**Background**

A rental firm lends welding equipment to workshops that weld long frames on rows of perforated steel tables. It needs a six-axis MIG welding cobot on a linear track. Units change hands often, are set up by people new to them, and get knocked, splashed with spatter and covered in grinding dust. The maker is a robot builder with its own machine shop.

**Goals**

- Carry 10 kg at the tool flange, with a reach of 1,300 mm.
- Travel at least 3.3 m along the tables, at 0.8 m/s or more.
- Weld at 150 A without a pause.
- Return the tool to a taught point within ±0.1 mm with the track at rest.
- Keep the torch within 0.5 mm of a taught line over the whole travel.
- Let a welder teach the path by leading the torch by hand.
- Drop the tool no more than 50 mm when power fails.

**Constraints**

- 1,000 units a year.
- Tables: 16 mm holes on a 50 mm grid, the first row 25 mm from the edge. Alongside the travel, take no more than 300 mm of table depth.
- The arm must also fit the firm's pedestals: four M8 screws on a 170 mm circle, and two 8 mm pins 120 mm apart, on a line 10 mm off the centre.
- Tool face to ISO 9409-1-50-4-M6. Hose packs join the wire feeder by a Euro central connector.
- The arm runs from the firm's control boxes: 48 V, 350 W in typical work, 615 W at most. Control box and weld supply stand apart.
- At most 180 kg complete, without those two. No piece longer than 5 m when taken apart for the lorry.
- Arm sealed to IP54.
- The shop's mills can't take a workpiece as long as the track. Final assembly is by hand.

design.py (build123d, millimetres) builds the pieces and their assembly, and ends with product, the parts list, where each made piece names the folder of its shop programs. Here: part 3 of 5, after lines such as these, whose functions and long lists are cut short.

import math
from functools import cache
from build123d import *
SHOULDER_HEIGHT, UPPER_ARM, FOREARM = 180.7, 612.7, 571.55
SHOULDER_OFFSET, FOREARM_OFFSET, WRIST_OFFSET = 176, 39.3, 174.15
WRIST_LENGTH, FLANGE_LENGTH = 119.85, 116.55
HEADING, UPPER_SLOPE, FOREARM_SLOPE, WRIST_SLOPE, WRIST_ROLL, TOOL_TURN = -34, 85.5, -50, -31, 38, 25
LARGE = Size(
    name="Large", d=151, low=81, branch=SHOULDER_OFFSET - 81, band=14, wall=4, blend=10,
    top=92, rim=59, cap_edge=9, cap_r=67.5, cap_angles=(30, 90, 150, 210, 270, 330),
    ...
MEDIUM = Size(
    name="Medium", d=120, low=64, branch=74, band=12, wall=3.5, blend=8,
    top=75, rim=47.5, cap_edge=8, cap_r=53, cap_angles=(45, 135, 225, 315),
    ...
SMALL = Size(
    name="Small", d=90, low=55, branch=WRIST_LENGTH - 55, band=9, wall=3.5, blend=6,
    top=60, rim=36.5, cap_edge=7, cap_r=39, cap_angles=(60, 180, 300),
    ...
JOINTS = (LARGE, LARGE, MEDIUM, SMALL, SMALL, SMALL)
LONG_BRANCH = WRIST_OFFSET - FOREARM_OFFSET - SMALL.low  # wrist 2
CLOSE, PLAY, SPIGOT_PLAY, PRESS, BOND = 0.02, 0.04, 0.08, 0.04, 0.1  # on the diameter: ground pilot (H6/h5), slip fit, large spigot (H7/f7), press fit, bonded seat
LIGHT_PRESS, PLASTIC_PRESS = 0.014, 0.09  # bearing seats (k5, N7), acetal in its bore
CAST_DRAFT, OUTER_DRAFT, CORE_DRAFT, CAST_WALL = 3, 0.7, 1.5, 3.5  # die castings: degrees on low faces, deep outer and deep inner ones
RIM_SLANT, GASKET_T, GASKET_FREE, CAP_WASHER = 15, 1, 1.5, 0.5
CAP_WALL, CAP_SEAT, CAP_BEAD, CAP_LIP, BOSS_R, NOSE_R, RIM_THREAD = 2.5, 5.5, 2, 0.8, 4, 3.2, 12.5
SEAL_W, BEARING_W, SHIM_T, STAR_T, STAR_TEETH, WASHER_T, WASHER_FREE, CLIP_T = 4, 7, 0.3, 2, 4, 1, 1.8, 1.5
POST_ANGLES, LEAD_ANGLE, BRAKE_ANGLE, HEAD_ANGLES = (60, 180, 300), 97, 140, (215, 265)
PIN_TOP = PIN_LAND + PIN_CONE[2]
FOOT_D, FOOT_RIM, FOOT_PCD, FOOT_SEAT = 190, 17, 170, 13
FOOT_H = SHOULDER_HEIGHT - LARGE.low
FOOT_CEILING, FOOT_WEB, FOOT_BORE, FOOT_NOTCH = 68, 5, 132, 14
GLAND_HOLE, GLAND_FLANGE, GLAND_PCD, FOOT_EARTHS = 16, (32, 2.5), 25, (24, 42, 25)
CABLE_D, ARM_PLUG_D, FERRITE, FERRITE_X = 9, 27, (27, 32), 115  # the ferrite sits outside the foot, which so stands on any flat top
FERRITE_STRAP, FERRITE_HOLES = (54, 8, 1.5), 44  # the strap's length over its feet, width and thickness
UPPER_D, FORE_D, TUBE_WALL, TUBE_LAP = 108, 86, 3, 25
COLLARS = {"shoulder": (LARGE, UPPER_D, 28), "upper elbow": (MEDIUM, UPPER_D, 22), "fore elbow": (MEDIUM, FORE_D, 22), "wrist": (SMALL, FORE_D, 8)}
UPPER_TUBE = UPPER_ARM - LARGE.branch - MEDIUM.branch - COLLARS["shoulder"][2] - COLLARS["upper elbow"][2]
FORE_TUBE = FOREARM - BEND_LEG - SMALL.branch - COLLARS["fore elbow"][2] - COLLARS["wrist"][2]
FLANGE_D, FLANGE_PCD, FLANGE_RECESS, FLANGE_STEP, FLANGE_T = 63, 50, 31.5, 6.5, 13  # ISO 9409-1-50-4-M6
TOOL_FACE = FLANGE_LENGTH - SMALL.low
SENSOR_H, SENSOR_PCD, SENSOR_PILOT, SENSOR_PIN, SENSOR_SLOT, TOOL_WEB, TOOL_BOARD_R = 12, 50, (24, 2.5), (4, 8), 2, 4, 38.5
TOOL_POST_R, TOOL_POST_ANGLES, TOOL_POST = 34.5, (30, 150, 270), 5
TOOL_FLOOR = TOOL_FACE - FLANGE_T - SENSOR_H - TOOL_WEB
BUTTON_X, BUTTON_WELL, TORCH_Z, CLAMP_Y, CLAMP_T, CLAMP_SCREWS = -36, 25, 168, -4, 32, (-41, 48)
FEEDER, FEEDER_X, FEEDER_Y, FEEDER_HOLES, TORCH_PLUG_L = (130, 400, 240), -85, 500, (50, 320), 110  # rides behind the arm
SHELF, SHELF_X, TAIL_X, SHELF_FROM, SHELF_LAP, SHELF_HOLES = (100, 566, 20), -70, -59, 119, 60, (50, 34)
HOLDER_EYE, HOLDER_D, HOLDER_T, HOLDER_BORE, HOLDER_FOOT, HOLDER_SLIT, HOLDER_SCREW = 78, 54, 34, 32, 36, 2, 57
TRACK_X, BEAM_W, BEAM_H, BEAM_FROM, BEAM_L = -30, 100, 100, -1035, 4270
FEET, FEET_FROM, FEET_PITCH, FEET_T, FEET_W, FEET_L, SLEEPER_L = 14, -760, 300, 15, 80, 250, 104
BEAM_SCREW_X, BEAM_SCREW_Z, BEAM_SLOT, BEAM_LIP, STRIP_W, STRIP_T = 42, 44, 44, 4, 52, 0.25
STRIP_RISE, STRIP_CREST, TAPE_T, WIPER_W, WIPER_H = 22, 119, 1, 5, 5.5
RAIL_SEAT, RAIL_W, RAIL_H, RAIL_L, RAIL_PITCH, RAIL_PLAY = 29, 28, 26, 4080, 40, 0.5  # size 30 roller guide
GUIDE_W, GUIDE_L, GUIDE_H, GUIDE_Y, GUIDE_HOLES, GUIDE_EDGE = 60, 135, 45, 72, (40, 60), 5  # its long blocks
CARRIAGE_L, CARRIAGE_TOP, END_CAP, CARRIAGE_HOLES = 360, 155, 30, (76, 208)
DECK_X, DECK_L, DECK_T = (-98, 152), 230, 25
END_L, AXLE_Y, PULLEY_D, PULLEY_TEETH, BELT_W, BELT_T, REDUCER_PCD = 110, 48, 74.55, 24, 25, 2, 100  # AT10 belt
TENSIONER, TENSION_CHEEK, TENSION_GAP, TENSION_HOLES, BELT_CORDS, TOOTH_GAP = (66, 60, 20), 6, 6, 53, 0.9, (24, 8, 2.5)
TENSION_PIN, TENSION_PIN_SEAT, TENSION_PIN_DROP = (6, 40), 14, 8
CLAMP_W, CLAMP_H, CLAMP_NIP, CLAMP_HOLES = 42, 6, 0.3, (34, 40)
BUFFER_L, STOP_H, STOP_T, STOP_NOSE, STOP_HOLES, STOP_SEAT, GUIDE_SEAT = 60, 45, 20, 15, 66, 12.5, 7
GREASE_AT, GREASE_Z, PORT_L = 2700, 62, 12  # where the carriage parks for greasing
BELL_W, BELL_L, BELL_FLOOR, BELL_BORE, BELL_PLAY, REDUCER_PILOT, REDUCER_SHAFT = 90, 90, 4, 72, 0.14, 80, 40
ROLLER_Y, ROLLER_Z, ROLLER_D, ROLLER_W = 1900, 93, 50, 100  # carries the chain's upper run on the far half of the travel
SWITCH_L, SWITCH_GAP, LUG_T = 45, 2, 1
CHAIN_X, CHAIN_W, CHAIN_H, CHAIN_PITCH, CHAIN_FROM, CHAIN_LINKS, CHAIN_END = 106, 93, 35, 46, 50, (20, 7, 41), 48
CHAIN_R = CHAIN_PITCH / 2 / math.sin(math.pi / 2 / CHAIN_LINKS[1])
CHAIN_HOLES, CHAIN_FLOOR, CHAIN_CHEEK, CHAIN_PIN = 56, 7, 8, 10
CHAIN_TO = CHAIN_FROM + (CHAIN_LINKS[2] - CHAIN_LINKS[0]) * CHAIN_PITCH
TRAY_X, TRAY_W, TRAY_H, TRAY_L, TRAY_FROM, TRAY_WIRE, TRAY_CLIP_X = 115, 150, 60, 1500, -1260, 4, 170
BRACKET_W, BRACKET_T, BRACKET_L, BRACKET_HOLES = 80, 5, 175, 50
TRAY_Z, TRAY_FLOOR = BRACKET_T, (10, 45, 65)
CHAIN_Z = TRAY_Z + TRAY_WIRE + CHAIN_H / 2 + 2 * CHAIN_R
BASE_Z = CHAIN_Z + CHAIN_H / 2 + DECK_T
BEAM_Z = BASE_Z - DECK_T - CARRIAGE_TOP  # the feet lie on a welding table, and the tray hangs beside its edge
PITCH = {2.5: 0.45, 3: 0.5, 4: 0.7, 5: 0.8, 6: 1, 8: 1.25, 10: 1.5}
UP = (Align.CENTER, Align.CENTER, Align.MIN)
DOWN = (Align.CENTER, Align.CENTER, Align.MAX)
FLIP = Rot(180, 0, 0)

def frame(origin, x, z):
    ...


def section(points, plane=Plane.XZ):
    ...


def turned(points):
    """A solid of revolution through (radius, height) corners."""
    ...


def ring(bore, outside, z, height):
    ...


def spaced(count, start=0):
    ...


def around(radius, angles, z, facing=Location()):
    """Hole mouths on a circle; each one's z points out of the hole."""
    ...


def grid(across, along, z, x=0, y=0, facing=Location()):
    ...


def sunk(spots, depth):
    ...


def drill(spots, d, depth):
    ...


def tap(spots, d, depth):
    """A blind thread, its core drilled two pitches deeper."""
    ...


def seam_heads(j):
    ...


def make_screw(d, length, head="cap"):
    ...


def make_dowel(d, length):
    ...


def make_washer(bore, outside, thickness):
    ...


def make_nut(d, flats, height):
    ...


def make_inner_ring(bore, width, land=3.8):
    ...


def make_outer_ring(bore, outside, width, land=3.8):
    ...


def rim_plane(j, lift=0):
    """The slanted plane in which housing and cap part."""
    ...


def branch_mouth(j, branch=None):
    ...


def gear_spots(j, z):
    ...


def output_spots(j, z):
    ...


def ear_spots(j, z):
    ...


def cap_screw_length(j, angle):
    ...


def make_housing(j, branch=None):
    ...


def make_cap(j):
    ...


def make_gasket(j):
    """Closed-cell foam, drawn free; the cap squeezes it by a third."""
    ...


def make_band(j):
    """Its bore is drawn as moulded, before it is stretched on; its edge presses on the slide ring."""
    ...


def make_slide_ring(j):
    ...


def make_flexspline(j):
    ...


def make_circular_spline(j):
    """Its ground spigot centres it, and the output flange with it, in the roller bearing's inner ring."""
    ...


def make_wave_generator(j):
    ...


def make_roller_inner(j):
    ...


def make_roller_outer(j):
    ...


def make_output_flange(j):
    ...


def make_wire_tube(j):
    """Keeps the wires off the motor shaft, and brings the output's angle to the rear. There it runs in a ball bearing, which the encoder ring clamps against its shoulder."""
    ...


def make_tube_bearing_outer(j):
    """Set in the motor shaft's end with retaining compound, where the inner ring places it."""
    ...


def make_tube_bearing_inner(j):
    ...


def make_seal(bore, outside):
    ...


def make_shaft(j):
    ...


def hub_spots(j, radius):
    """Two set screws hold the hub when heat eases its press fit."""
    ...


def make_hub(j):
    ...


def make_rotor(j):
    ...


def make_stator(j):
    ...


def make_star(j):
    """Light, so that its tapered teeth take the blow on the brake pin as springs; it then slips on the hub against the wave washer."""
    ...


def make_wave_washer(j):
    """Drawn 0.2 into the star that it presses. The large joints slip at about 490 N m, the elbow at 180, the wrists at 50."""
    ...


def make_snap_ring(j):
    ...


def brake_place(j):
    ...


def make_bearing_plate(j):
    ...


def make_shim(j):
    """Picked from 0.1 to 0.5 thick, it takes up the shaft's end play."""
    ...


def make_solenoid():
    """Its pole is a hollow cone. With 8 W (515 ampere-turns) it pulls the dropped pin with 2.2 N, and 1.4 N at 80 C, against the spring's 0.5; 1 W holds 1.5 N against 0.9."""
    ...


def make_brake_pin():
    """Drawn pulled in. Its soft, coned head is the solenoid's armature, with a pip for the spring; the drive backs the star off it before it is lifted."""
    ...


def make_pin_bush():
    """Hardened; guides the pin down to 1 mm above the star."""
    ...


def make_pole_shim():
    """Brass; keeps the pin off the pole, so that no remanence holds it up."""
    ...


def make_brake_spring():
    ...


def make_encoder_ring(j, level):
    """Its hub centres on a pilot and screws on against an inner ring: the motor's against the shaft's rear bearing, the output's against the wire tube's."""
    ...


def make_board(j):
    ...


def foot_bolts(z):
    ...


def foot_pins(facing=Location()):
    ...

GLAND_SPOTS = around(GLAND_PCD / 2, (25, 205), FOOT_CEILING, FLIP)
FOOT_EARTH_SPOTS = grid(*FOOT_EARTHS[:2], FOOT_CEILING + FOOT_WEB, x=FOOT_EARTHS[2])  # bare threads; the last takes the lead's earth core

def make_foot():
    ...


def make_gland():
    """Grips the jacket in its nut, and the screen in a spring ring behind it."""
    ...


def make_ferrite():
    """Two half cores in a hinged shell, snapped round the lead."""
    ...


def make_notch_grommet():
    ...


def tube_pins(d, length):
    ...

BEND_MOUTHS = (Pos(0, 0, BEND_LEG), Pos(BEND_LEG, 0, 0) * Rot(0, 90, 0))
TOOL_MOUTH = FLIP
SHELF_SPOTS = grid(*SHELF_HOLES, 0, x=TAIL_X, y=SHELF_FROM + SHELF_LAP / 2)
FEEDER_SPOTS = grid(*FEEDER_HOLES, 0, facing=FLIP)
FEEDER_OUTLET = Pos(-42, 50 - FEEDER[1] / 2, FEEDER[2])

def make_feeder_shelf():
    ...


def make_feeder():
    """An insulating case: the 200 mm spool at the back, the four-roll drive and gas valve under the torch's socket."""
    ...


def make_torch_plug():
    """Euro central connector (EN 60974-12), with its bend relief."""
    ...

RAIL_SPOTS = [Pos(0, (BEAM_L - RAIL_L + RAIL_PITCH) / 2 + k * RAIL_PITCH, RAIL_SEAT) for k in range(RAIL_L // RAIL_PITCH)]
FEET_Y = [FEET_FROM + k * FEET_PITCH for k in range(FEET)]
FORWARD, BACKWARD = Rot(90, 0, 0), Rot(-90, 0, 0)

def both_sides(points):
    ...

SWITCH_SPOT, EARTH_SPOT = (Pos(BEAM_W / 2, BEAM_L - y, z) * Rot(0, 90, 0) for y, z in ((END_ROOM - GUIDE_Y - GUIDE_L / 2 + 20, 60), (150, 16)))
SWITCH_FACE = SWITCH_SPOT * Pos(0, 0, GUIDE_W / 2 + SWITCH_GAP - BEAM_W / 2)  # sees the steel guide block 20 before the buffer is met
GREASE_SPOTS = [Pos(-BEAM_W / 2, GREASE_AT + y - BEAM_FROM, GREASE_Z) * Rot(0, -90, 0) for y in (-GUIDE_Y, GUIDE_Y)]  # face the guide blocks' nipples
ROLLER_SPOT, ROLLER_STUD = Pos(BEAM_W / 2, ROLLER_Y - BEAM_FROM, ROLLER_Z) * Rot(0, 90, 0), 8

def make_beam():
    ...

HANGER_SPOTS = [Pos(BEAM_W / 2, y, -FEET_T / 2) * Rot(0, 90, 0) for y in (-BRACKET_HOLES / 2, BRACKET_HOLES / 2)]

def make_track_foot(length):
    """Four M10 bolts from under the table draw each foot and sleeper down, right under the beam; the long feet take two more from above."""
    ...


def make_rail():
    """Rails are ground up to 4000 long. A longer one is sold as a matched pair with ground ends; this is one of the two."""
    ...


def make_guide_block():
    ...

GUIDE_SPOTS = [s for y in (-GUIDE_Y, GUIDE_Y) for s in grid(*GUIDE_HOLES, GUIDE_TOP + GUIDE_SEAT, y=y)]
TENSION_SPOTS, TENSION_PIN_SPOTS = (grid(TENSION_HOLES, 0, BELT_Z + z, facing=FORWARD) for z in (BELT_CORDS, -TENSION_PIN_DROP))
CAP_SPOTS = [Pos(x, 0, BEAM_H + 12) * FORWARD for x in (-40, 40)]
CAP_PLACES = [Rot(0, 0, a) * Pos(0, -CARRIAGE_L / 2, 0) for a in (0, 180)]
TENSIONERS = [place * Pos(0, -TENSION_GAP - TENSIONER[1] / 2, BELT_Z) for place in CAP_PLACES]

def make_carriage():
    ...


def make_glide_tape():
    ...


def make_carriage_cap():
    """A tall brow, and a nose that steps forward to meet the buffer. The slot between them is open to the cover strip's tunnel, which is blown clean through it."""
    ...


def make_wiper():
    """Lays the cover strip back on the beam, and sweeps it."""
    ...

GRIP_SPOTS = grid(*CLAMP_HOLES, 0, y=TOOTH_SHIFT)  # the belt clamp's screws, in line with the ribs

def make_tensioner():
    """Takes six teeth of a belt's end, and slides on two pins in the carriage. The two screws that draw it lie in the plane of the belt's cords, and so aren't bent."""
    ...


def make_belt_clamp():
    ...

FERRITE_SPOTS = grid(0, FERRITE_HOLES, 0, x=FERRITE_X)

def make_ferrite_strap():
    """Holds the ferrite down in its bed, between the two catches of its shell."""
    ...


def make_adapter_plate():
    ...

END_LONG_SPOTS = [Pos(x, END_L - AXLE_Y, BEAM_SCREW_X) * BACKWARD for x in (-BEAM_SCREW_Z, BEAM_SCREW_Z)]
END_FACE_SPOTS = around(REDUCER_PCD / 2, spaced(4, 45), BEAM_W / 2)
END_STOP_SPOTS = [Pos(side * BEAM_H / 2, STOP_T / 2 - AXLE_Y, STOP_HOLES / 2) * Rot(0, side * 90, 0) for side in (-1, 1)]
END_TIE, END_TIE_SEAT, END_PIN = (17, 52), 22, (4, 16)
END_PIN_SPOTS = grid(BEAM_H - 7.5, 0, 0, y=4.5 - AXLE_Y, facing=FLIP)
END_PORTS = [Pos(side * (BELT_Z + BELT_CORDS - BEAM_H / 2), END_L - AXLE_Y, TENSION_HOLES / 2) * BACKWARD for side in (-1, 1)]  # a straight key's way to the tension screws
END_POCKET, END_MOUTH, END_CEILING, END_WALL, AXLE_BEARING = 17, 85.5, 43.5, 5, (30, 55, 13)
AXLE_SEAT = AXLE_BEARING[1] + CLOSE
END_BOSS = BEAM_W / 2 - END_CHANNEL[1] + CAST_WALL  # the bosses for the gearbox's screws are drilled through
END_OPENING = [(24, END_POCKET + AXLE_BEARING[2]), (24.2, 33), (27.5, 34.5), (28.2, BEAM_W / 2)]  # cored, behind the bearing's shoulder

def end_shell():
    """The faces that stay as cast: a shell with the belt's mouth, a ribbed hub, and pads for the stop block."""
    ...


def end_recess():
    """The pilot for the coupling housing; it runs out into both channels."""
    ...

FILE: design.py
def make_end_half():
    outside, width = AXLE_SEAT, AXLE_BEARING[2]
    with BuildPart() as part:
        add(end_shell())
        revolve(section([(0, END_POCKET), (outside / 2 + 0.4, END_POCKET), (outside / 2, END_POCKET + 0.4), (outside / 2, END_POCKET + width),
                         *END_OPENING, (0, BEAM_W / 2)]), Axis.Z, mode=Mode.SUBTRACT)
        extrude(Pos(0, 0, BEAM_W / 2) * end_recess(), -3.2, mode=Mode.SUBTRACT)
        drill(END_LONG_SPOTS, 6.6, END_L)
        drill(END_FACE_SPOTS, 6, 12)
        drill(END_FACE_SPOTS, 6 - PITCH[6], END_BOSS)
        drill([Pos(*END_TIE, BEAM_W / 2)], 6.6, BEAM_W / 2)
        drill(grid(2 * END_TIE[0], 0, BEAM_W / 2, y=END_TIE[1]), 11, END_TIE_SEAT)
        for d, depth in ((6, 14), (6 - PITCH[6], BEAM_W / 2)):
            drill([Pos(-END_TIE[0], END_TIE[1], 0) * FLIP], d, depth)
        tap(END_STOP_SPOTS, 5, 11)
        drill(END_PIN_SPOTS, END_PIN[0], END_PIN[1] / 2 + 0.5)
        drill(END_PIN_SPOTS, END_PIN[0] - 0.2, END_PIN[1] / 2 + 1.5)
        drill(END_PORTS, 8 - PITCH[8], END_L)
        drill(END_PORTS, 8, PORT_L + 2)
    return part.part


def make_end_cover():
    with BuildPart() as part:
        with BuildSketch():
            RectangleRounded(90, 90, 9)
        extrude(amount=2)
        drill(around(REDUCER_PCD / 2, spaced(4, 45), 2), 6.6, 2)
    return part.part


def make_axle():
    r, half = (AXLE_BEARING[0] + LIGHT_PRESS) / 2, END_POCKET + AXLE_BEARING[2]
    with BuildPart() as part:
        revolve(section([(10, -half, 0.5), (r, -half, 0.5), (r, -END_POCKET), (18, -END_POCKET), (18, -15), (16.5 + PRESS / 2, -15),
                         (16.5 + PRESS / 2, END_POCKET, 0.5), (r, END_POCKET), (r, half, 0.5), (10, half, 0.5)]), Axis.Z)
        Box(12.8, 6, 2 * half, align=(Align.MIN, Align.CENTER, Align.CENTER), mode=Mode.SUBTRACT)
    return part.part


def make_pulley():
    with BuildPart() as part:
        with BuildSketch():
            Circle(PULLEY_D / 2)
            with PolarLocations(PULLEY_D / 2, PULLEY_TEETH, 7.5):
                Polygon((-2.4, -2.6), (1, -4.2), (1, 4.2), (-2.4, 2.6), align=None, mode=Mode.SUBTRACT)
            Circle(16.5, mode=Mode.SUBTRACT)
        extrude(amount=14, both=True)
        for z in (-15, 14):
            add(ring(33, 80, z, 1))
    return part.part


def make_belt():
    with BuildPart() as part:  # its back only, without teeth
        with BuildSketch(Plane.YZ):
            SlotCenterToCenter(BEAM_L + 2 * AXLE_Y, PULLEY_D + 2 * BELT_T)
            SlotCenterToCenter(BEAM_L + 2 * AXLE_Y, PULLEY_D, mode=Mode.SUBTRACT)
        extrude(amount=BELT_W / 2, both=True)
    return part.part


REDUCER_L, SERVO_L, SERVO_PCD = 100, 150, 90  # 80 mm frame
HUB_SPOT = Pos(14, 5, 85) * BACKWARD


def coupling_cup(stock=0):
    """The faces that stay as cast: a square cup, in whose corners the gearbox's screws run, with a rib on each wall for the gearbox's pilot."""
    top, lean = Plane.XY.offset(BELL_L + stock), stock * math.tan(math.radians(OUTER_DRAFT))
    with BuildPart() as part:
        with BuildSketch(top):
            RectangleRounded(BELL_W + 2 * lean, BELL_W + 2 * lean, 8)
        extrude(amount=-BELL_L - 2 * stock, taper=OUTER_DRAFT)
        with BuildSketch(top) as room:
            Rectangle(BELL_W - 2 * CAST_WALL, BELL_W - 2 * CAST_WALL)
            with PolarLocations(REDUCER_PILOT / 2 - 0.5, 4):
                Rectangle(10, 6, align=(Align.MIN, Align.CENTER), mode=Mode.SUBTRACT)
            fillet(room.vertices().sort_by_distance((0, 0, 0))[-4:], 5)
        extrude(amount=BELL_FLOOR - BELL_L - stock, taper=1, mode=Mode.SUBTRACT)
    return part.part


def make_coupling_housing():
    """Piloted in the end housing, it carries the gearbox."""
    pilot = REDUCER_PILOT / 2
    with BuildPart() as part:
        add(coupling_cup())
        revolve(section([(0, -3), (pilot - BELL_PLAY / 2, -3, 0.5), (pilot - BELL_PLAY / 2, 0), (0, 0)]), Axis.Z)
        with Locations((0, 0, BELL_FLOOR)):
            Cone(BELL_BORE / 2, BELL_BORE / 2 + 0.4, BELL_FLOOR + 3, align=DOWN, mode=Mode.SUBTRACT)
        drill([Pos(0, 0, BELL_L)], REDUCER_PILOT, 3.2)
        drill(around(REDUCER_PCD / 2, spaced(4, 45), BELL_FLOOR), 6.6, BELL_FLOOR)
    return part.part


def make_coupling():
    """Two keyed hubs that plug together on an elastomer star: one has a stub for the axle, the other takes the gearbox's shaft."""
    stub, floor = 10 + LIGHT_PRESS / 2, BEAM_W / 2 + BELL_L - REDUCER_SHAFT - 1
    start, end = BEAM_W / 2 + 4, floor + 33
    with BuildPart() as part:
        revolve(section([(0, -5), (stub, -5, 1), (stub, END_POCKET + AXLE_BEARING[2]), (13, END_POCKET + AXLE_BEARING[2]), (13, start), (27.5, start, 1), (27.5, end, 1),
                         (10, end, 0.5), (10, floor), (0, floor)]), Axis.Z)
        with Locations((9.5, 0, 12)):
            Box(6, 5.96, 28)
        with Locations((6.4, 0, floor)):
            Box(12.8, 6, end - floor, align=UP, mode=Mode.SUBTRACT)
    return part.part


def make_reducer_case():
    with BuildPart() as part:
        Cylinder(40, REDUCER_L, align=UP)
        Cylinder((REDUCER_PILOT - PLAY) / 2, 3, align=DOWN)
        for z, side, height in ((0, 90, 10), (REDUCER_L - 25, 80, 25)):
            with BuildSketch(Plane.XY.offset(z)):
                RectangleRounded(side, side, 8, rotation=45 * bool(z))
            extrude(amount=height)
        revolve(section([(0, -3), (12.55, -3), (12.55, 15), (30, 15), (30, 60), (23, 60), (23, REDUCER_L - 3), (35, REDUCER_L - 3), (35, REDUCER_L), (0, REDUCER_L)]), Axis.Z, mode=Mode.SUBTRACT)
        drill(around(REDUCER_PCD / 2, spaced(4, 45), 10), 6.6, 10)
        drill(around(SERVO_PCD / 2, spaced(4), REDUCER_L), 5, 14)
        drill(sunk([HUB_SPOT], -50), 10, 50)
    return part.part


def make_reducer_output():
    with BuildPart() as part:
        revolve(section([(0, -REDUCER_SHAFT), (10 + LIGHT_PRESS / 2, -REDUCER_SHAFT, 1), (10 + LIGHT_PRESS / 2, -4), (12.5, -4), (12.5, 15.1), (29.5, 15.1), (29.5, 59.9), (0, 59.9)]), Axis.Z)
        with Locations((9.5, 0, -23)):
            Box(6, 5.96, 28)
    return part.part


def make_reducer_input():
    with BuildPart() as part:
        revolve(section([(0, 60.5), (22.9, 60.5), (22.9, 68), (13, 68), (13, 79), (21.5, 79), (21.5, 92), (9.5, 92), (9.5, 65), (0, 65)]), Axis.Z)
        with Locations((15, 0, 70)):
            Box(20, 1.5, 22, align=UP, mode=Mode.SUBTRACT)
        drill(sunk([HUB_SPOT], -20), 9.5, 20)
        drill([HUB_SPOT], 5.5, 5)
        drill([HUB_SPOT], 5, 30)
    return part.part


def make_servo_case():
    with BuildPart() as part:
        with BuildSketch():
            RectangleRounded(80, 80, 8, rotation=45)
        extrude(amount=SERVO_L)
        Cylinder(35 - PLAY / 2, 3, align=DOWN)
        with Locations(*around(SERVO_PCD / 2 + 4, spaced(4), 8)):
            Box(20, 40, SERVO_L, align=UP, mode=Mode.SUBTRACT)
        with Locations(*[Rot(0, 0, 45) * Pos(40, 0, z) for z in (70, 125)]):
            Box(28, 24, 24)
        drill(around(SERVO_PCD / 2, spaced(4), 8), 5.5, 8)
        revolve(section([(0, -3), (9.55, -3), (9.55, 15), (20.5, 15), (20.5, 95), (0, 95)]), Axis.Z, mode=Mode.SUBTRACT)
    return part.part


def make_servo_rotor():
    return turned([(0, -35), (9.5, -35, 1), (9.5, 15.1), (20, 15.1), (20, 94.9), (0, 94.9)])


STOP_SPOTS, STRIP_SPOTS = grid(STOP_HOLES, 0, STOP_H, y=STOP_T / 2), grid(22, 0, 10 + STRIP_T, y=STOP_T / 2)
BUFFER_SPOT = Pos(0, -STOP_NOSE, STOP_H / 2) * FORWARD


def make_stop_block():
    """Clamps the cover strip's end, and carries the buffer, which can give 33 mm before metal meets."""
    with BuildPart() as part:
        with Locations((0, (STOP_T - STOP_NOSE) / 2)):
            Box(BEAM_W, STOP_T + STOP_NOSE, STOP_H, align=UP)
            Box(STRIP_W + 1, STOP_T + STOP_NOSE, STRIP_T, align=UP, mode=Mode.SUBTRACT)
        drill(STOP_SPOTS, 5.5, STOP_H)
        drill(STOP_SPOTS, 9.5, STOP_SEAT)
        tap([BUFFER_SPOT], 8, 18)
        drill(sunk(STRIP_SPOTS, -STOP_H), 5.5, STOP_H)
        drill(STRIP_SPOTS, 5, 10)
    return part.part


def make_buffer():
    return turned([(0, -16), (4, -16), (4, 0), (20, 0), (20, 4), (16, BUFFER_L, 2), (0, BUFFER_L)])


def make_home_switch():
    return turned([(0, 0), (4, 0), (4, SWITCH_L), (0, SWITCH_L)])


def make_cover_strip():
    """Lies on the beam's lips, and rises through the carriage."""
    crest, foot = STRIP_CREST, CARRIAGE_L / 2 + END_CAP - WIPER_W
    ends = (BEAM_FROM - STOP_T, BEAM_FROM + BEAM_L + STOP_T)
    with BuildPart() as part:
        with BuildSketch(Plane.YZ):
            with BuildLine():
                for z in (0, STRIP_T):
                    Line((-crest, z + STRIP_RISE), (crest, z + STRIP_RISE))
                    for side, end in zip((-1, 1), ends):
                        middle = (side * (crest + foot) / 2, z + STRIP_RISE / 2)
                        TangentArc((side * crest, z + STRIP_RISE), middle, tangent=(side, 0))
                        TangentArc((side * foot, z), middle, tangent=(-side, 0))
                        Line((side * foot, z), (end, z))
                for end in ends:
                    Line((end, 0), (end, STRIP_T))
            make_face()
        extrude(amount=STRIP_W / 2, both=True)
    return part.part


def make_chain():
    """From the carriage toward the viewer, round the bend and back along the tray."""  # its hinged links as one solid
    upper, bend, lower = CHAIN_LINKS
    turn = -upper * CHAIN_PITCH
    pins = [Vector(-k * CHAIN_PITCH, 0) for k in range(upper)]
    pins += [Vector(turn, -CHAIN_R) + Vector(0, CHAIN_R).rotate(Axis.Z, 180 * k / bend) for k in range(bend)]
    pins += [Vector(turn + k * CHAIN_PITCH, -2 * CHAIN_R) for k in range(lower + 1)]
    links = [Location((a + b) / 2, math.degrees(math.atan2((b - a).Y, (b - a).X))) for a, b in zip(pins, pins[1:])]
    half, high = CHAIN_PITCH / 2, CHAIN_H / 2
    edge = lambda reach, side: [(link * Pos(*p)).position for link in links for p in ((-half, 0.4 * side), (-reach, side), (reach, side))]
    band = Face(Wire.make_polygon([*edge(half - 1.5, -high), pins[-1] - (0, 7), pins[-1] + (0, 7), *edge(half - 5, high)[::-1]]),
                [Wire.make_circle(4, Plane(pin)) for pin in (pins[0] - (CHAIN_PIN, 0), *pins[1:-1], pins[-1] - (CHAIN_PIN, 0))])
    with BuildPart() as part:
        for x in (-CHAIN_W / 2, CHAIN_W / 2 - CHAIN_CHEEK):
            extrude(Plane.YZ.offset(x) * band, CHAIN_CHEEK, (1, 0, 0))
        with BuildSketch(Plane.YZ):
            with Locations(*[link * Pos(0, way * (high - 2.5)) for link in links for way in (-1, 1)]):
                Rectangle(16, 4)
        extrude(amount=CHAIN_W / 2 - 4, both=True)
    return part.part


CHAIN_WAYS = {"arm": (18, CABLE_D), "control": (4, 7.6), "gas": (-7, 6), "weld": (-19, 12)}  # place across the chain, and size


def make_chain_end(hand):
    """End link with its pins, and a comb into which ready-made leads are pressed; z = 0 is the face that is screwed down."""
    inner, pin = CHAIN_W / 2 - CHAIN_CHEEK, -CHAIN_END / 2 - CHAIN_PIN
    with BuildPart() as part:
        Box(CHAIN_W, CHAIN_END, CHAIN_H, align=UP)
        with Locations((0, -5, CHAIN_FLOOR)):
            Box(2 * inner - 5, CHAIN_END - 10, CHAIN_H, align=UP, mode=Mode.SUBTRACT)
        for side in (-1, 1):
            with Locations((side * (inner - 1.3), pin + 3, CHAIN_H / 2)):
                Box(2.4, 20, 18)
            with Locations(Pos(side * (inner - 1), pin, CHAIN_H / 2) * Rot(0, side * 90, 0)):
                Cylinder(3.95, CHAIN_CHEEK, align=UP)
        drill(grid(CHAIN_HOLES, 0, CHAIN_FLOOR), 5.5, CHAIN_FLOOR)
        for x, d in CHAIN_WAYS.values():
            drill([Pos(hand * x, CHAIN_END / 2, CHAIN_H / 2) * BACKWARD], d, 10)
            with Locations((hand * x, CHAIN_END / 2 - 5, CHAIN_H / 2)):
                Box(0.6 * d, 10, CHAIN_H, align=UP, mode=Mode.SUBTRACT)
    return part.part


ROLLER_FROM = CHAIN_X - TRACK_X - (BEAM_W + ROLLER_W) / 2


def make_roller_axle():
    start, end = ROLLER_FROM - 0.2, ROLLER_FROM + ROLLER_W + 0.2
    return turned([(0, -ROLLER_STUD), (4, -ROLLER_STUD, 0.8), (4, 0), (6.5, 0), (6.5, start), (5, start), (5, end), (6.5, end), (6.5, end + 4, 0.5), (0, end + 4)])


def make_chain_roller():
    return turned([(5.1, ROLLER_FROM), (ROLLER_D / 2, ROLLER_FROM, 2), (ROLLER_D / 2, ROLLER_FROM + ROLLER_W, 2), (5.1, ROLLER_FROM + ROLLER_W)])


def make_tray():
    r, half = TRAY_WIRE / 2, TRAY_W / 2
    with BuildPart() as rib:
        with BuildLine(Plane.XZ) as path:
            FilletPolyline((-half, TRAY_H), (-half, 0.5 - r), (half, 0.5 - r), (half, TRAY_H), radius=6)
        with BuildSketch(Plane(path.line @ 0, z_dir=path.line % 0)):
            Circle(r)
        sweep()
    with BuildPart() as part:
        with BuildSketch(Plane.XZ):
            with Locations(*both_sides([*((x, r) for x in TRAY_FLOOR), (half - 3.5, TRAY_H / 2), (half - 3.5, TRAY_H - 4)])):
                Circle(r)
        extrude(amount=-TRAY_L + 1)
        with Locations(*[(0, y) for y in range(50, TRAY_L, 100)]):
            add(rib.part)
    return part.part


BRACKET_X = TRACK_X + BEAM_W / 2

BRACKET_SPOTS = [Pos(x, 0, TRAY_Z) for x in (CHAIN_X - CHAIN_HOLES / 2, CHAIN_X + CHAIN_HOLES / 2, TRAY_CLIP_X)]


def make_tray_bracket():
    x, z, t = BRACKET_X, TRAY_Z - BRACKET_T, BRACKET_T
    with BuildPart() as part:
        with BuildSketch(Plane.XZ) as side:
            Polygon((x, BEAM_Z + 3), (x, z), (x + BRACKET_L, z), (x + BRACKET_L, z + t), (x + t, z + t), (x + t, BEAM_Z + 3), align=None)
            fillet(side.vertices().sort_by_distance((x + t, z + t, 0))[0], 1.2 * t)
            fillet(side.vertices().sort_by_distance((x, z, 0))[0], 2.2 * t)
        extrude(amount=BRACKET_W / 2, both=True)
        drill(sunk([Pos(TRACK_X, 0, BEAM_Z) * s for s in HANGER_SPOTS], -t), 6.6, t)
        drill(BRACKET_SPOTS, 5, t)
    return part.part


def make_tray_clip():
    with BuildPart() as part:
        extrude(section(both_sides([(7.8, 0), (7.8, TRAY_WIRE), (14, TRAY_WIRE), (14, TRAY_WIRE + 3)])), 12, both=True)
        drill([Pos(0, 0, TRAY_WIRE + 3)], 5.5, TRAY_WIRE + 3)
    return part.part


def make_arm_plug():
    """M23: cable nut with spanner flats, shell, and fluted coupling nut."""
    r = ARM_PLUG_D / 2
    with BuildPart() as part:
        revolve(section([(0, 0), (r, 0, 2.5), (r, 12), (r - 1, 12), (r - 1, 13), (r, 13), (r, 40), (r - 2, 41), (r - 2, 47), (r, 48), (r, 72, 1), (r - 2, 72), (r - 2, 62), (0, 62)]), Axis.Z)
        with Locations(*around(r, (0, 180), 0)):
            Box(2.5, r, 12, align=UP, mode=Mode.SUBTRACT)
        with Locations(*around(r + 1.2, spaced(8, 22.5), 52)):
            Cylinder(2, 20, align=UP, mode=Mode.SUBTRACT)
    return part.part


# ================================================================ where everything stands
PLUMB = Vector(0, 0, 1)
AHEAD = Vector(1, 0, 0).rotate(Axis.Z, HEADING)
ASIDE = AHEAD.cross(PLUMB)


def sloping(angle):
    return AHEAD * math.cos(math.radians(angle)) + PLUMB * math.sin(math.radians(angle))


UPPER_WAY, FORE_WAY, WRIST_WAY = sloping(UPPER_SLOPE), sloping(FOREARM_SLOPE), sloping(WRIST_SLOPE)
TOOL_WAY = sloping(WRIST_SLOPE - 90) * math.cos(math.radians(WRIST_ROLL)) - ASIDE * math.sin(math.radians(WRIST_ROLL))
BASE = Vector(0, 0, BASE_Z + SHOULDER_HEIGHT)
SHOULDER = BASE + ASIDE * SHOULDER_OFFSET
ELBOW = SHOULDER + UPPER_WAY * UPPER_ARM
KNUCKLE = ELBOW - ASIDE * (SHOULDER_OFFSET - FOREARM_OFFSET)
WRIST_1 = KNUCKLE + FORE_WAY * FOREARM
WRIST_2 = WRIST_1 + ASIDE * (WRIST_OFFSET - FOREARM_OFFSET)
WRIST_3 = WRIST_2 + WRIST_WAY * WRIST_LENGTH
CENTRES = (BASE, SHOULDER, ELBOW, WRIST_1, WRIST_2, WRIST_3)
AXES = (PLUMB, ASIDE, ASIDE, ASIDE, WRIST_WAY, TOOL_WAY)
HOUSING = [frame(centre, branch, cap) * Pos(0, 0, -j.low) for j, centre, branch, cap in zip(
    JOINTS, CENTRES, (ASIDE, UPPER_WAY, -UPPER_WAY, -FORE_WAY, -ASIDE, -WRIST_WAY), (PLUMB, ASIDE, ASIDE, -ASIDE, -WRIST_WAY, -TOOL_WAY))]
BRANCH = [HOUSING[k] * branch_mouth(j, LONG_BRANCH if k == 4 else None) for k, j in enumerate(JOINTS)]
FOOT = Pos(0, 0, BASE_Z)
BEND = frame(KNUCKLE, FORE_WAY, ASIDE)
TOOL_END = frame(WRIST_3 + TOOL_WAY * SMALL.low, TOOL_WAY.cross(PLUMB), TOOL_WAY) * Rot(0, 0, -TOOL_TURN)
TOOL = TOOL_END * Pos(0, 0, TOOL_FACE)
TORCH = TOOL * Pos(0, 0, TORCH_Z) * BACKWARD
TOOL_BOARD = TOOL_END * Pos(0, 0, TOOL_FLOOR - TOOL_POST) * FLIP
SENSOR = TOOL * Pos(0, 0, -FLANGE_T - SENSOR_H)
OUTPUT = [FOOT * Pos(0, 0, FOOT_H), BRANCH[0], BEND * BEND_MOUTHS[0], BRANCH[4], BRANCH[5], TOOL_END * TOOL_MOUTH]
FORE_SEAM = BEND * BEND_MOUTHS[1]
SEAMS = {"Large": [OUTPUT[0], OUTPUT[1], BRANCH[1]], "Medium": [BRANCH[2], OUTPUT[2], FORE_SEAM], "Small": [BRANCH[3], *OUTPUT[3:]]}
CLIPS = [frame(SHOULDER + UPPER_WAY * along, ASIDE, UPPER_WAY) * Rot(0, 0, -50) * facing for along, facing in ((155, FLIP), (480, Location()))]
HOLDERS = [frame(KNUCKLE + FORE_WAY * along, ASIDE, FORE_WAY) * Rot(0, 0, turn) * FLIP for along, turn in ((131, -75), (498, -80))]
INSERT = Pos(HOLDER_EYE, 0, HOLDER_T) * FLIP
PACK_TURN = 280  # the hose pack's swivel stands on the far side of the upper arm's top strap
SWIVEL = CLIPS[1] * Rot(0, 0, PACK_TURN)
FEEDER_PLACE = FOOT * Pos(FEEDER_X, FEEDER_Y, SHELF[2])
UPPER_PLACE, FORE_PLACE = BRANCH[1] * Pos(0, 0, COLLARS["shoulder"][2]), FORE_SEAM * Pos(0, 0, COLLARS["fore elbow"][2])
TUBE_PINS = [UPPER_PLACE * s for s in tube_pins(UPPER_D, UPPER_TUBE)] + [FORE_PLACE * s for s in tube_pins(FORE_D, FORE_TUBE)]

TRACK = Pos(TRACK_X, 0, BEAM_Z)
BEAM = TRACK * Pos(0, BEAM_FROM, 0)
ENDS = [BEAM * Rot(0, 0, 180), BEAM * Pos(0, BEAM_L, 0)]  # idler, drive
HALVES = [end * Pos(0, AXLE_Y, BEAM_H / 2) * Rot(0, a, 0) for end in ENDS for a in (90, -90)]
REDUCER = HALVES[3] * Pos(0, 0, BEAM_W / 2 + BELL_L)
SERVO = REDUCER * Pos(0, 0, REDUCER_L)
STOPS = [end * Pos(0, 0, BEAM_H) for end in ENDS]
CHAIN_ENDS = [Pos(CHAIN_X, CHAIN_TO + CHAIN_END / 2, TRAY_Z + TRAY_WIRE), Pos(CHAIN_X, CHAIN_FROM + CHAIN_END / 2, BASE_Z - DECK_T) * Rot(0, 180, 0)]
ARM_PLUG = Pos(TRAY_X, CHAIN_TO + 330, TRAY_Z + TRAY_WIRE / 2 + math.sqrt((ARM_PLUG_D + TRAY_WIRE) ** 2 / 4 - TRAY_FLOOR[0] ** 2)) * BACKWARD  # lies on two of the tray's wires


def fitted(size, places, piece, spots=(Location(),)):
    """Copies of a piece in each joint of that size."""
    return [place * spot * piece for j, place in zip(JOINTS, places) if j is size for spot in spots]


def in_all(piece, spots):
    """Copies of a piece in all six joints."""
    return [place * spot * piece for j, place in zip(JOINTS, HOUSING) for spot in spots(j)]


def at_each(places, piece, spots=(Location(),)):
    return [place * spot * piece for place in places for spot in spots]


def levels(*heights):
    return [Pos(0, 0, z) for z in heights]


def cap_screws(length):
    return in_all(make_screw(3, length), lambda j: around(j.cap_r, [a for a in j.cap_angles if cap_screw_length(j, a) == length], j.low + j.top - CAP_SEAT + CAP_WASHER))


if __name__ == "__main__":
    feet, hangers = [TRACK * Pos(0, y, 0) for y in FEET_Y], [Pos(0, y, 0) for y in FEET_Y[::2]]
    long_feet = range(2, FEET, 4)
    assembly = Compound(children=[
        BEAM * make_beam(),  # Beam-1
        *at_each([feet[k] for k in long_feet], make_track_foot(FEET_L)),  # Track foot
        *at_each([foot for k, foot in enumerate(feet) if k not in long_feet], make_track_foot(SLEEPER_L)),  # Track sleeper
        *at_each(feet, make_screw(8, 20), grid(2 * BEAM_SCREW_X, 0, 8.5 - FEET_T, facing=FLIP)),  # Track foot screw
        *at_each([BEAM, BEAM * Pos(0, RAIL_L / 2, 0)], make_rail()),  # Rail
        *at_each([BEAM], make_screw(8, 25), sunk(RAIL_SPOTS, 12 - RAIL_H)),  # Rail screw
        *at_each([TRACK], make_guide_block(), grid(0, 2 * GUIDE_Y, 0)),  # Guide block
        TRACK * make_carriage(),  # Carriage-1
        *at_each([TRACK], make_screw(8, 16), GUIDE_SPOTS),  # Guide screw
        *at_each([TRACK], make_carriage_cap(), CAP_PLACES),  # Carriage cap
        *at_each([TRACK * p for p in CAP_PLACES], make_screw(5, 30), sunk(CAP_SPOTS, 10 - END_CAP)),  # Carriage cap screw
        *at_each([TRACK], make_wiper(), CAP_PLACES),  # Strip wiper
        TRACK * make_glide_tape(),  # Glide tape-1
        *at_each([TRACK], make_tensioner(), TENSIONERS),  # Belt tensioner
        *at_each([TRACK * p for p in CAP_PLACES], make_screw(6, 80), sunk(TENSION_SPOTS, -TENSION_GAP - TENSIONER[1])),  # Tension screw
        *at_each([TRACK * p for p in CAP_PLACES], make_dowel(*TENSION_PIN), sunk(TENSION_PIN_SPOTS, TENSION_PIN_SEAT)),  # Tensioner pin
        *at_each([TRACK * p for p in TENSIONERS], make_belt_clamp(), levels(CLAMP_NIP)),  # Belt clamp
        *at_each([TRACK * p for p in TENSIONERS], make_screw(4, 12), sunk(GRIP_SPOTS, -CLAMP_NIP - CLAMP_H)),  # Belt clamp screw
        FOOT * make_adapter_plate(),  # Adapter plate-1
        *at_each([FOOT], make_screw(8, 40), grid(*CARRIAGE_HOLES, 0, x=TRACK_X)),  # Adapter plate screw
        *at_each(HALVES, make_end_half()),  # End housing half
        *at_each(HALVES, make_screw(6, 120), END_LONG_SPOTS),  # End housing screw
        *at_each(HALVES, make_screw(6, 40), [Pos(*END_TIE, BEAM_W / 2 - END_TIE_SEAT)]),  # End tie screw
        *at_each(HALVES[::2], make_dowel(*END_PIN), sunk(END_PIN_SPOTS, END_PIN[1] / 2)),  # End pin
        *at_each(HALVES, make_screw(8, PORT_L, "set"), END_PORTS),  # Tension port plug
        *at_each([BEAM], make_screw(8, PORT_L, "set"), GREASE_SPOTS),  # Grease port plug
        *at_each(HALVES, make_outer_ring(*AXLE_BEARING, 8), levels(END_POCKET)),  # Axle bearing outer
        *at_each(HALVES, make_inner_ring(*AXLE_BEARING[::2], 8), levels(END_POCKET)),  # Axle bearing inner
        *at_each(HALVES[1::2], make_axle()),  # Pulley axle
        *at_each(HALVES[1::2], make_pulley()),  # Pulley
        BEAM * Pos(0, BEAM_L / 2, BEAM_H / 2) * make_belt(),  # Belt-1
        *at_each(HALVES[:3], make_end_cover(), levels(BEAM_W / 2)),  # End cover
        *at_each(HALVES[:3], make_screw(6, 12, "button"), sunk(END_FACE_SPOTS, -2)),  # End cover screw
        HALVES[3] * make_coupling(),  # Coupling-1
        HALVES[3] * Pos(0, 0, BEAM_W / 2) * make_coupling_housing(),  # Coupling housing-1
        REDUCER * make_reducer_case(),  # Reducer case-1
        REDUCER * make_reducer_output(),  # Reducer output-1
        REDUCER * make_reducer_input(),  # Reducer input-1
        REDUCER * HUB_SPOT * make_screw(5, 16),  # Hub screw-1
        *at_each(HALVES[3:], make_screw(6, 110), sunk(END_FACE_SPOTS, -BELL_L - 10)),  # Reducer screw
        SERVO * make_servo_case(),  # Servo case-1
        SERVO * make_servo_rotor(),  # Servo rotor-1
        *at_each([SERVO], make_screw(5, 20), around(SERVO_PCD / 2, spaced(4), 8)),  # Servo screw
        TRACK * Pos(0, 0, BEAM_H) * make_cover_strip(),  # Cover strip-1
        *at_each(STOPS, make_stop_block()),  # Stop block
        *at_each(STOPS, make_screw(5, 40), sunk(STOP_SPOTS, STOP_SEAT)),  # Stop block screw
        *at_each(STOPS, make_screw(5, 10, "set"), STRIP_SPOTS),  # Strip screw
        *at_each(STOPS, make_buffer(), [BUFFER_SPOT]),  # Buffer
        BEAM * SWITCH_FACE * make_home_switch(),  # Home switch-1
        BEAM * SWITCH_SPOT * make_nut(8, 13, 4),  # Switch nut-1
        BEAM * EARTH_SPOT * Pos(0, 0, LUG_T) * make_screw(6, 10),  # Earth screw-1
        *at_each(hangers, make_tray_bracket()),  # Tray bracket
        *at_each(feet[::2], make_screw(6, 16), sunk(HANGER_SPOTS, -BRACKET_T)),  # Tray bracket screw
        *at_each([Pos(TRAY_X, TRAY_FROM + k * TRAY_L, TRAY_Z) for k in range(3)], make_tray()),  # Wire tray
        *at_each(hangers, make_tray_clip(), BRACKET_SPOTS[2:]),  # Tray clip
        *at_each(hangers, make_screw(5, 12, "button"), sunk(BRACKET_SPOTS[2:], -TRAY_WIRE - 3)),  # Tray clip screw
        Pos(CHAIN_X, CHAIN_FROM, CHAIN_Z) * make_chain(),  # Energy chain-1
        CHAIN_ENDS[0] * make_chain_end(1),  # Fixed chain end-1
        CHAIN_ENDS[1] * make_chain_end(-1),  # Moving chain end-1
        *at_each(CHAIN_ENDS[:1], make_washer(5.3, 10, TRAY_WIRE), grid(CHAIN_HOLES, 0, -TRAY_WIRE)),  # Chain spacer
        *at_each(CHAIN_ENDS, make_screw(5, 16), grid(CHAIN_HOLES, 0, CHAIN_FLOOR)),  # Chain screw
        BEAM * ROLLER_SPOT * make_roller_axle(),  # Roller axle-1
        BEAM * ROLLER_SPOT * make_chain_roller(),  # Chain roller-1
        FOOT * make_feeder_shelf(),  # Feeder shelf-1
        *at_each([FOOT], make_screw(8, 40), sunk(SHELF_SPOTS, -SHELF[2])),  # Shelf screw
        FEEDER_PLACE * make_feeder(),  # Wire feeder-1
        *at_each([FEEDER_PLACE], make_screw(6, 30), sunk(FEEDER_SPOTS, -SHELF[2])),  # Feeder screw
        FEEDER_PLACE * FEEDER_OUTLET * make_torch_plug(),  # Torch plug-1
        ARM_PLUG * make_arm_plug(),  # Arm plug-1
        FOOT * make_foot(),  # Foot-1
        *at_each([FOOT], make_screw(8, 30), foot_bolts(FOOT_SEAT)),  # Foot screw
        *at_each([FOOT], make_dowel(8, 20), sunk(foot_pins(), 12)),  # Foot pin
        FOOT * Pos(0, 0, FOOT_CEILING) * FLIP * make_gland(),  # Gland-1
        *at_each([FOOT], make_screw(3, 8, "button"), sunk(GLAND_SPOTS, -GLAND_FLANGE[1])),  # Gland screw
        *at_each([FOOT], make_screw(4, 6, "button"), FOOT_EARTH_SPOTS[:3] + sunk(FOOT_EARTH_SPOTS[3:], -LUG_T)),  # Foot earth screw
        FOOT * Pos(FERRITE_X, 0, FOOT_NOTCH / 2) * Rot(0, 90, 0) * make_ferrite(),  # Ferrite-1
        FOOT * make_notch_grommet(),  # Notch grommet-1
        FOOT * Pos(FERRITE_X, 0, 0) * make_ferrite_strap(),  # Ferrite strap-1
        *at_each([FOOT], make_screw(3, 8, "button"), sunk(FERRITE_SPOTS, -FERRITE_STRAP[2])),  # Ferrite screw
        *fitted(LARGE, HOUSING, make_housing(LARGE)),  # Large housing
        *fitted(MEDIUM, HOUSING, make_housing(MEDIUM)),  # Medium housing
        *at_each(HOUSING[3::2], make_housing(SMALL)),  # Small housing
        HOUSING[4] * make_housing(SMALL, LONG_BRANCH),  # Long wrist housing-1
        *fitted(LARGE, HOUSING, make_cap(LARGE)),  # Large cap
        *fitted(LARGE, HOUSING, make_gasket(LARGE), [rim_plane(LARGE).location]),  # Large cap gasket
        *fitted(LARGE, HOUSING, make_slide_ring(LARGE)),  # Large slide ring
        *fitted(LARGE, HOUSING, make_flexspline(LARGE)),  # Large flexspline
        *fitted(LARGE, HOUSING, make_wave_generator(LARGE)),  # Large wave generator
        *fitted(LARGE, OUTPUT, make_circular_spline(LARGE)),  # Large circular spline
        *fitted(LARGE, HOUSING, make_roller_outer(LARGE)),  # Large roller bearing outer
        *fitted(LARGE, OUTPUT, make_roller_inner(LARGE)),  # Large roller bearing inner
        *fitted(LARGE, HOUSING, make_screw(LARGE.screw, LARGE.gear_screw), gear_spots(LARGE, LARGE.spline_w + 1)),  # Large gear screw
        *fitted(LARGE, OUTPUT, make_output_flange(LARGE)),  # Large output flange
        *fitted(LARGE, OUTPUT, make_screw(LARGE.screw, LARGE.output_screw), output_spots(LARGE, LARGE.screw + 0.5 - LARGE.band)),  # Large output screw
        *fitted(LARGE, OUTPUT, make_wire_tube(LARGE)),  # Large wire tube
        *fitted(LARGE, OUTPUT, make_seal(LARGE.nose, LARGE.nose_seal), levels(-SEAL_W)),  # Large output seal
        *fitted(LARGE, HOUSING, make_seal(LARGE.shaft, LARGE.seal_d), [Pos(0, 0, LARGE.gear + SEAL_W) * FLIP]),  # Large motor seal
        *fitted(LARGE, HOUSING, make_shaft(LARGE)),  # Large motor shaft
        *fitted(LARGE, HOUSING, make_tube_bearing_outer(LARGE), levels(LARGE.tube_step)),  # Large tube bearing outer
        *fitted(LARGE, OUTPUT, make_tube_bearing_inner(LARGE), levels(LARGE.tube_step)),  # Large tube bearing inner
        *fitted(LARGE, HOUSING, make_outer_ring(LARGE.shaft, LARGE.bearing_d, BEARING_W), levels(LARGE.front, LARGE.plate)),  # Large shaft bearing outer
        *fitted(LARGE, HOUSING, make_inner_ring(LARGE.shaft, BEARING_W), levels(LARGE.front, LARGE.plate)),  # Large shaft bearing inner
        *fitted(LARGE, HOUSING, make_hub(LARGE)),  # Large rotor hub
        *fitted(LARGE, HOUSING, make_rotor(LARGE)),  # Large rotor
        *fitted(LARGE, HOUSING, make_stator(LARGE)),  # Large stator
        *fitted(LARGE, HOUSING, make_star(LARGE), around(0, [BRAKE_ANGLE + 180 / STAR_TEETH], LARGE.star)),  # Large brake star
        *fitted(LARGE, HOUSING, make_wave_washer(LARGE), levels(LARGE.star - WASHER_T)),  # Large wave washer
        *fitted(LARGE, HOUSING, make_snap_ring(LARGE), levels(LARGE.star + STAR_T)),  # Large snap ring
        *fitted(LARGE, HOUSING, make_bearing_plate(LARGE)),  # Large bearing plate
        *fitted(LARGE, HOUSING, make_shim(LARGE), levels(LARGE.plate + BEARING_W)),  # Large bearing shim
        *fitted(LARGE, HOUSING, make_encoder_ring(LARGE, 0), levels(LARGE.rings[0])),  # Large motor encoder ring
        *fitted(LARGE, OUTPUT, make_encoder_ring(LARGE, 1), levels(LARGE.rings[1])),  # Large output encoder ring
        *fitted(LARGE, HOUSING, make_board(LARGE), levels(LARGE.board)),  # Large drive board
        *fitted(LARGE, HOUSING, make_screw(LARGE.ear_screw, 10), ear_spots(LARGE, LARGE.deck)),  # Large plate screw
        *at_each(SEAMS["Large"], make_band(LARGE)),  # Large seam band
        *at_each(SEAMS["Large"], make_screw(LARGE.screw, LARGE.seam_screw, "sunk"), seam_heads(LARGE)),  # Large seam screw
        *fitted(MEDIUM, HOUSING, make_cap(MEDIUM)),  # Medium cap
        *fitted(MEDIUM, HOUSING, make_gasket(MEDIUM), [rim_plane(MEDIUM).location]),  # Medium cap gasket
        *fitted(MEDIUM, HOUSING, make_slide_ring(MEDIUM)),  # Medium slide ring
        *fitted(MEDIUM, HOUSING, make_flexspline(MEDIUM)),  # Medium flexspline
        *fitted(MEDIUM, HOUSING, make_wave_generator(MEDIUM)),  # Medium wave generator
        *fitted(MEDIUM, OUTPUT, make_circular_spline(MEDIUM)),  # Medium circular spline
        *fitted(MEDIUM, HOUSING, make_roller_outer(MEDIUM)),  # Medium roller bearing outer
        *fitted(MEDIUM, OUTPUT, make_roller_inner(MEDIUM)),  # Medium roller bearing inner
        *fitted(MEDIUM, HOUSING, make_screw(MEDIUM.screw, MEDIUM.gear_screw), gear_spots(MEDIUM, MEDIUM.spline_w + 1)),  # Medium gear screw
        *fitted(MEDIUM, OUTPUT, make_output_flange(MEDIUM)),  # Medium output flange
        *fitted(MEDIUM, OUTPUT, make_screw(MEDIUM.screw, MEDIUM.output_screw), output_spots(MEDIUM, MEDIUM.screw + 0.5 - MEDIUM.band)),  # Medium output screw
        *fitted(MEDIUM, OUTPUT, make_wire_tube(MEDIUM)),  # Medium wire tube
        *fitted(MEDIUM, OUTPUT, make_seal(MEDIUM.nose, MEDIUM.nose_seal), levels(-SEAL_W)),  # Medium output seal
        *fitted(MEDIUM, HOUSING, make_seal(MEDIUM.shaft, MEDIUM.seal_d), [Pos(0, 0, MEDIUM.gear + SEAL_W) * FLIP]),  # Medium motor seal
        *fitted(MEDIUM, HOUSING, make_shaft(MEDIUM)),  # Medium motor shaft
        *fitted(MEDIUM, HOUSING, make_tube_bearing_outer(MEDIUM), levels(MEDIUM.tube_step)),  # Medium tube bearing outer
        *fitted(MEDIUM, OUTPUT, make_tube_bearing_inner(MEDIUM), levels(MEDIUM.tube_step)),  # Medium tube bearing inner
        *fitted(MEDIUM, HOUSING, make_outer_ring(MEDIUM.shaft, MEDIUM.bearing_d, BEARING_W), levels(MEDIUM.front, MEDIUM.plate)),  # Medium shaft bearing outer
        *fitted(MEDIUM, HOUSING, make_inner_ring(MEDIUM.shaft, BEARING_W), levels(MEDIUM.front, MEDIUM.plate)),  # Medium shaft bearing inner
        *fitted(MEDIUM, HOUSING, make_hub(MEDIUM)),  # Medium rotor hub
        *fitted(MEDIUM, HOUSING, make_rotor(MEDIUM)),  # Medium rotor
        *fitted(MEDIUM, HOUSING, make_stator(MEDIUM)),  # Medium stator
        *fitted(MEDIUM, HOUSING, make_star(MEDIUM), around(0, [BRAKE_ANGLE + 180 / STAR_TEETH], MEDIUM.star)),  # Medium brake star
        *fitted(MEDIUM, HOUSING, make_wave_washer(MEDIUM), levels(MEDIUM.star - WASHER_T)),  # Medium wave washer
        *fitted(MEDIUM, HOUSING, make_snap_ring(MEDIUM), levels(MEDIUM.star + STAR_T)),  # Medium snap ring
        *fitted(MEDIUM, HOUSING, make_bearing_plate(MEDIUM)),  # Medium bearing plate
        *fitted(MEDIUM, HOUSING, make_shim(MEDIUM), levels(MEDIUM.plate + BEARING_W)),  # Medium bearing shim
        *fitted(MEDIUM, HOUSING, make_encoder_ring(MEDIUM, 0), levels(MEDIUM.rings[0])),  # Medium motor encoder ring
        *fitted(MEDIUM, OUTPUT, make_encoder_ring(MEDIUM, 1), levels(MEDIUM.rings[1])),  # Medium output encoder ring
        *fitted(MEDIUM, HOUSING, make_board(MEDIUM), levels(MEDIUM.board)),  # Medium drive board
        *fitted(MEDIUM, HOUSING, make_screw(MEDIUM.ear_screw, 10), ear_spots(MEDIUM, MEDIUM.deck)),  # Medium plate screw
        *at_each(SEAMS["Medium"], make_band(MEDIUM)),  # Medium seam band
        *at_each(SEAMS["Medium"], make_screw(MEDIUM.screw, MEDIUM.seam_screw, "sunk"), seam_heads(MEDIUM)),  # Medium seam screw
        *fitted(SMALL, HOUSING, make_cap(SMALL)),  # Small cap
        *fitted(SMALL, HOUSING, make_gasket(SMALL), [rim_plane(SMALL).location]),  # Small cap gasket
        *fitted(SMALL, HOUSING, make_slide_ring(SMALL)),  # Small slide ring
        *fitted(SMALL, HOUSING, make_flexspline(SMALL)),  # Small flexspline
        *fitted(SMALL, HOUSING, make_wave_generator(SMALL)),  # Small wave generator
        *fitted(SMALL, OUTPUT, make_circular_spline(SMALL)),  # Small circular spline
        *fitted(SMALL, HOUSING, make_roller_outer(SMALL)),  # Small roller bearing outer
        *fitted(SMALL, OUTPUT, make_roller_inner(SMALL)),  # Small roller bearing inner
        *fitted(SMALL, HOUSING, make_screw(SMALL.screw, SMALL.gear_screw), gear_spots(SMALL, SMALL.spline_w + 1)),  # Small gear screw
        *fitted(SMALL, OUTPUT, make_output_flange(SMALL)),  # Small output flange
        *fitted(SMALL, OUTPUT, make_screw(SMALL.screw, SMALL.output_screw), output_spots(SMALL, SMALL.screw + 0.5 - SMALL.band)),  # Small output screw
        *fitted(SMALL, OUTPUT, make_wire_tube(SMALL)),  # Small wire tube
        *fitted(SMALL, OUTPUT, make_seal(SMALL.nose, SMALL.nose_seal), levels(-SEAL_W)),  # Small output seal
        *fitted(SMALL, HOUSING, make_seal(SMALL.shaft, SMALL.seal_d), [Pos(0, 0, SMALL.gear + SEAL_W) * FLIP]),  # Small motor seal
        *fitted(SMALL, HOUSING, make_shaft(SMALL)),  # Small motor shaft
        *fitted(SMALL, HOUSING, make_tube_bearing_outer(SMALL), levels(SMALL.tube_step)),  # Small tube bearing outer
        *fitted(SMALL, OUTPUT, make_tube_bearing_inner(SMALL), levels(SMALL.tube_step)),  # Small tube bearing inner
        *fitted(SMALL, HOUSING, make_outer_ring(SMALL.shaft, SMALL.bearing_d, BEARING_W), levels(SMALL.front, SMALL.plate)),  # Small shaft bearing outer
        *fitted(SMALL, HOUSING, make_inner_ring(SMALL.shaft, BEARING_W), levels(SMALL.front, SMALL.plate)),  # Small shaft bearing inner
        *fitted(SMALL, HOUSING, make_hub(SMALL)),  # Small rotor hub
        *fitted(SMALL, HOUSING, make_rotor(SMALL)),  # Small rotor
        *fitted(SMALL, HOUSING, make_stator(SMALL)),  # Small stator
        *fitted(SMALL, HOUSING, make_star(SMALL), around(0, [BRAKE_ANGLE + 180 / STAR_TEETH], SMALL.star)),  # Small brake star
        *fitted(SMALL, HOUSING, make_wave_washer(SMALL), levels(SMALL.star - WASHER_T)),  # Small wave washer
        *fitted(SMALL, HOUSING, make_snap_ring(SMALL), levels(SMALL.star + STAR_T)),  # Small snap ring
        *fitted(SMALL, HOUSING, make_bearing_plate(SMALL)),  # Small bearing plate
        *fitted(SMALL, HOUSING, make_shim(SMALL), levels(SMALL.plate + BEARING_W)),  # Small bearing shim
        *fitted(SMALL, HOUSING, make_encoder_ring(SMALL, 0), levels(SMALL.rings[0])),  # Small motor encoder ring
        *fitted(SMALL, OUTPUT, make_encoder_ring(SMALL, 1), levels(SMALL.rings[1])),  # Small output encoder ring
        *fitted(SMALL, HOUSING, make_board(SMALL), levels(SMALL.board)),  # Small drive board
        *fitted(SMALL, HOUSING, make_screw(SMALL.ear_screw, 10), ear_spots(SMALL, SMALL.deck)),  # Small plate screw
        *at_each(SEAMS["Small"], make_band(SMALL)),  # Small seam band
        *at_each(SEAMS["Small"], make_screw(SMALL.screw, SMALL.seam_screw, "sunk"), seam_heads(SMALL)),  # Small seam screw
        *in_all(make_screw(3, 6, "set"), lambda j: hub_spots(j, j.shaft / 2 + 7)),  # Rotor set screw

        *in_all(make_solenoid(), lambda j: [brake_place(j)]),  # Brake solenoid
        *in_all(make_brake_pin(), lambda j: [brake_place(j)]),  # Brake pin
        *in_all(make_pin_bush(), lambda j: [brake_place(j)]),  # Brake bush
        *in_all(make_pole_shim(), lambda j: [brake_place(j)]),  # Pole shim
        *in_all(make_brake_spring(), lambda j: sunk([brake_place(j)], -PIN_TOP)),  # Brake spring
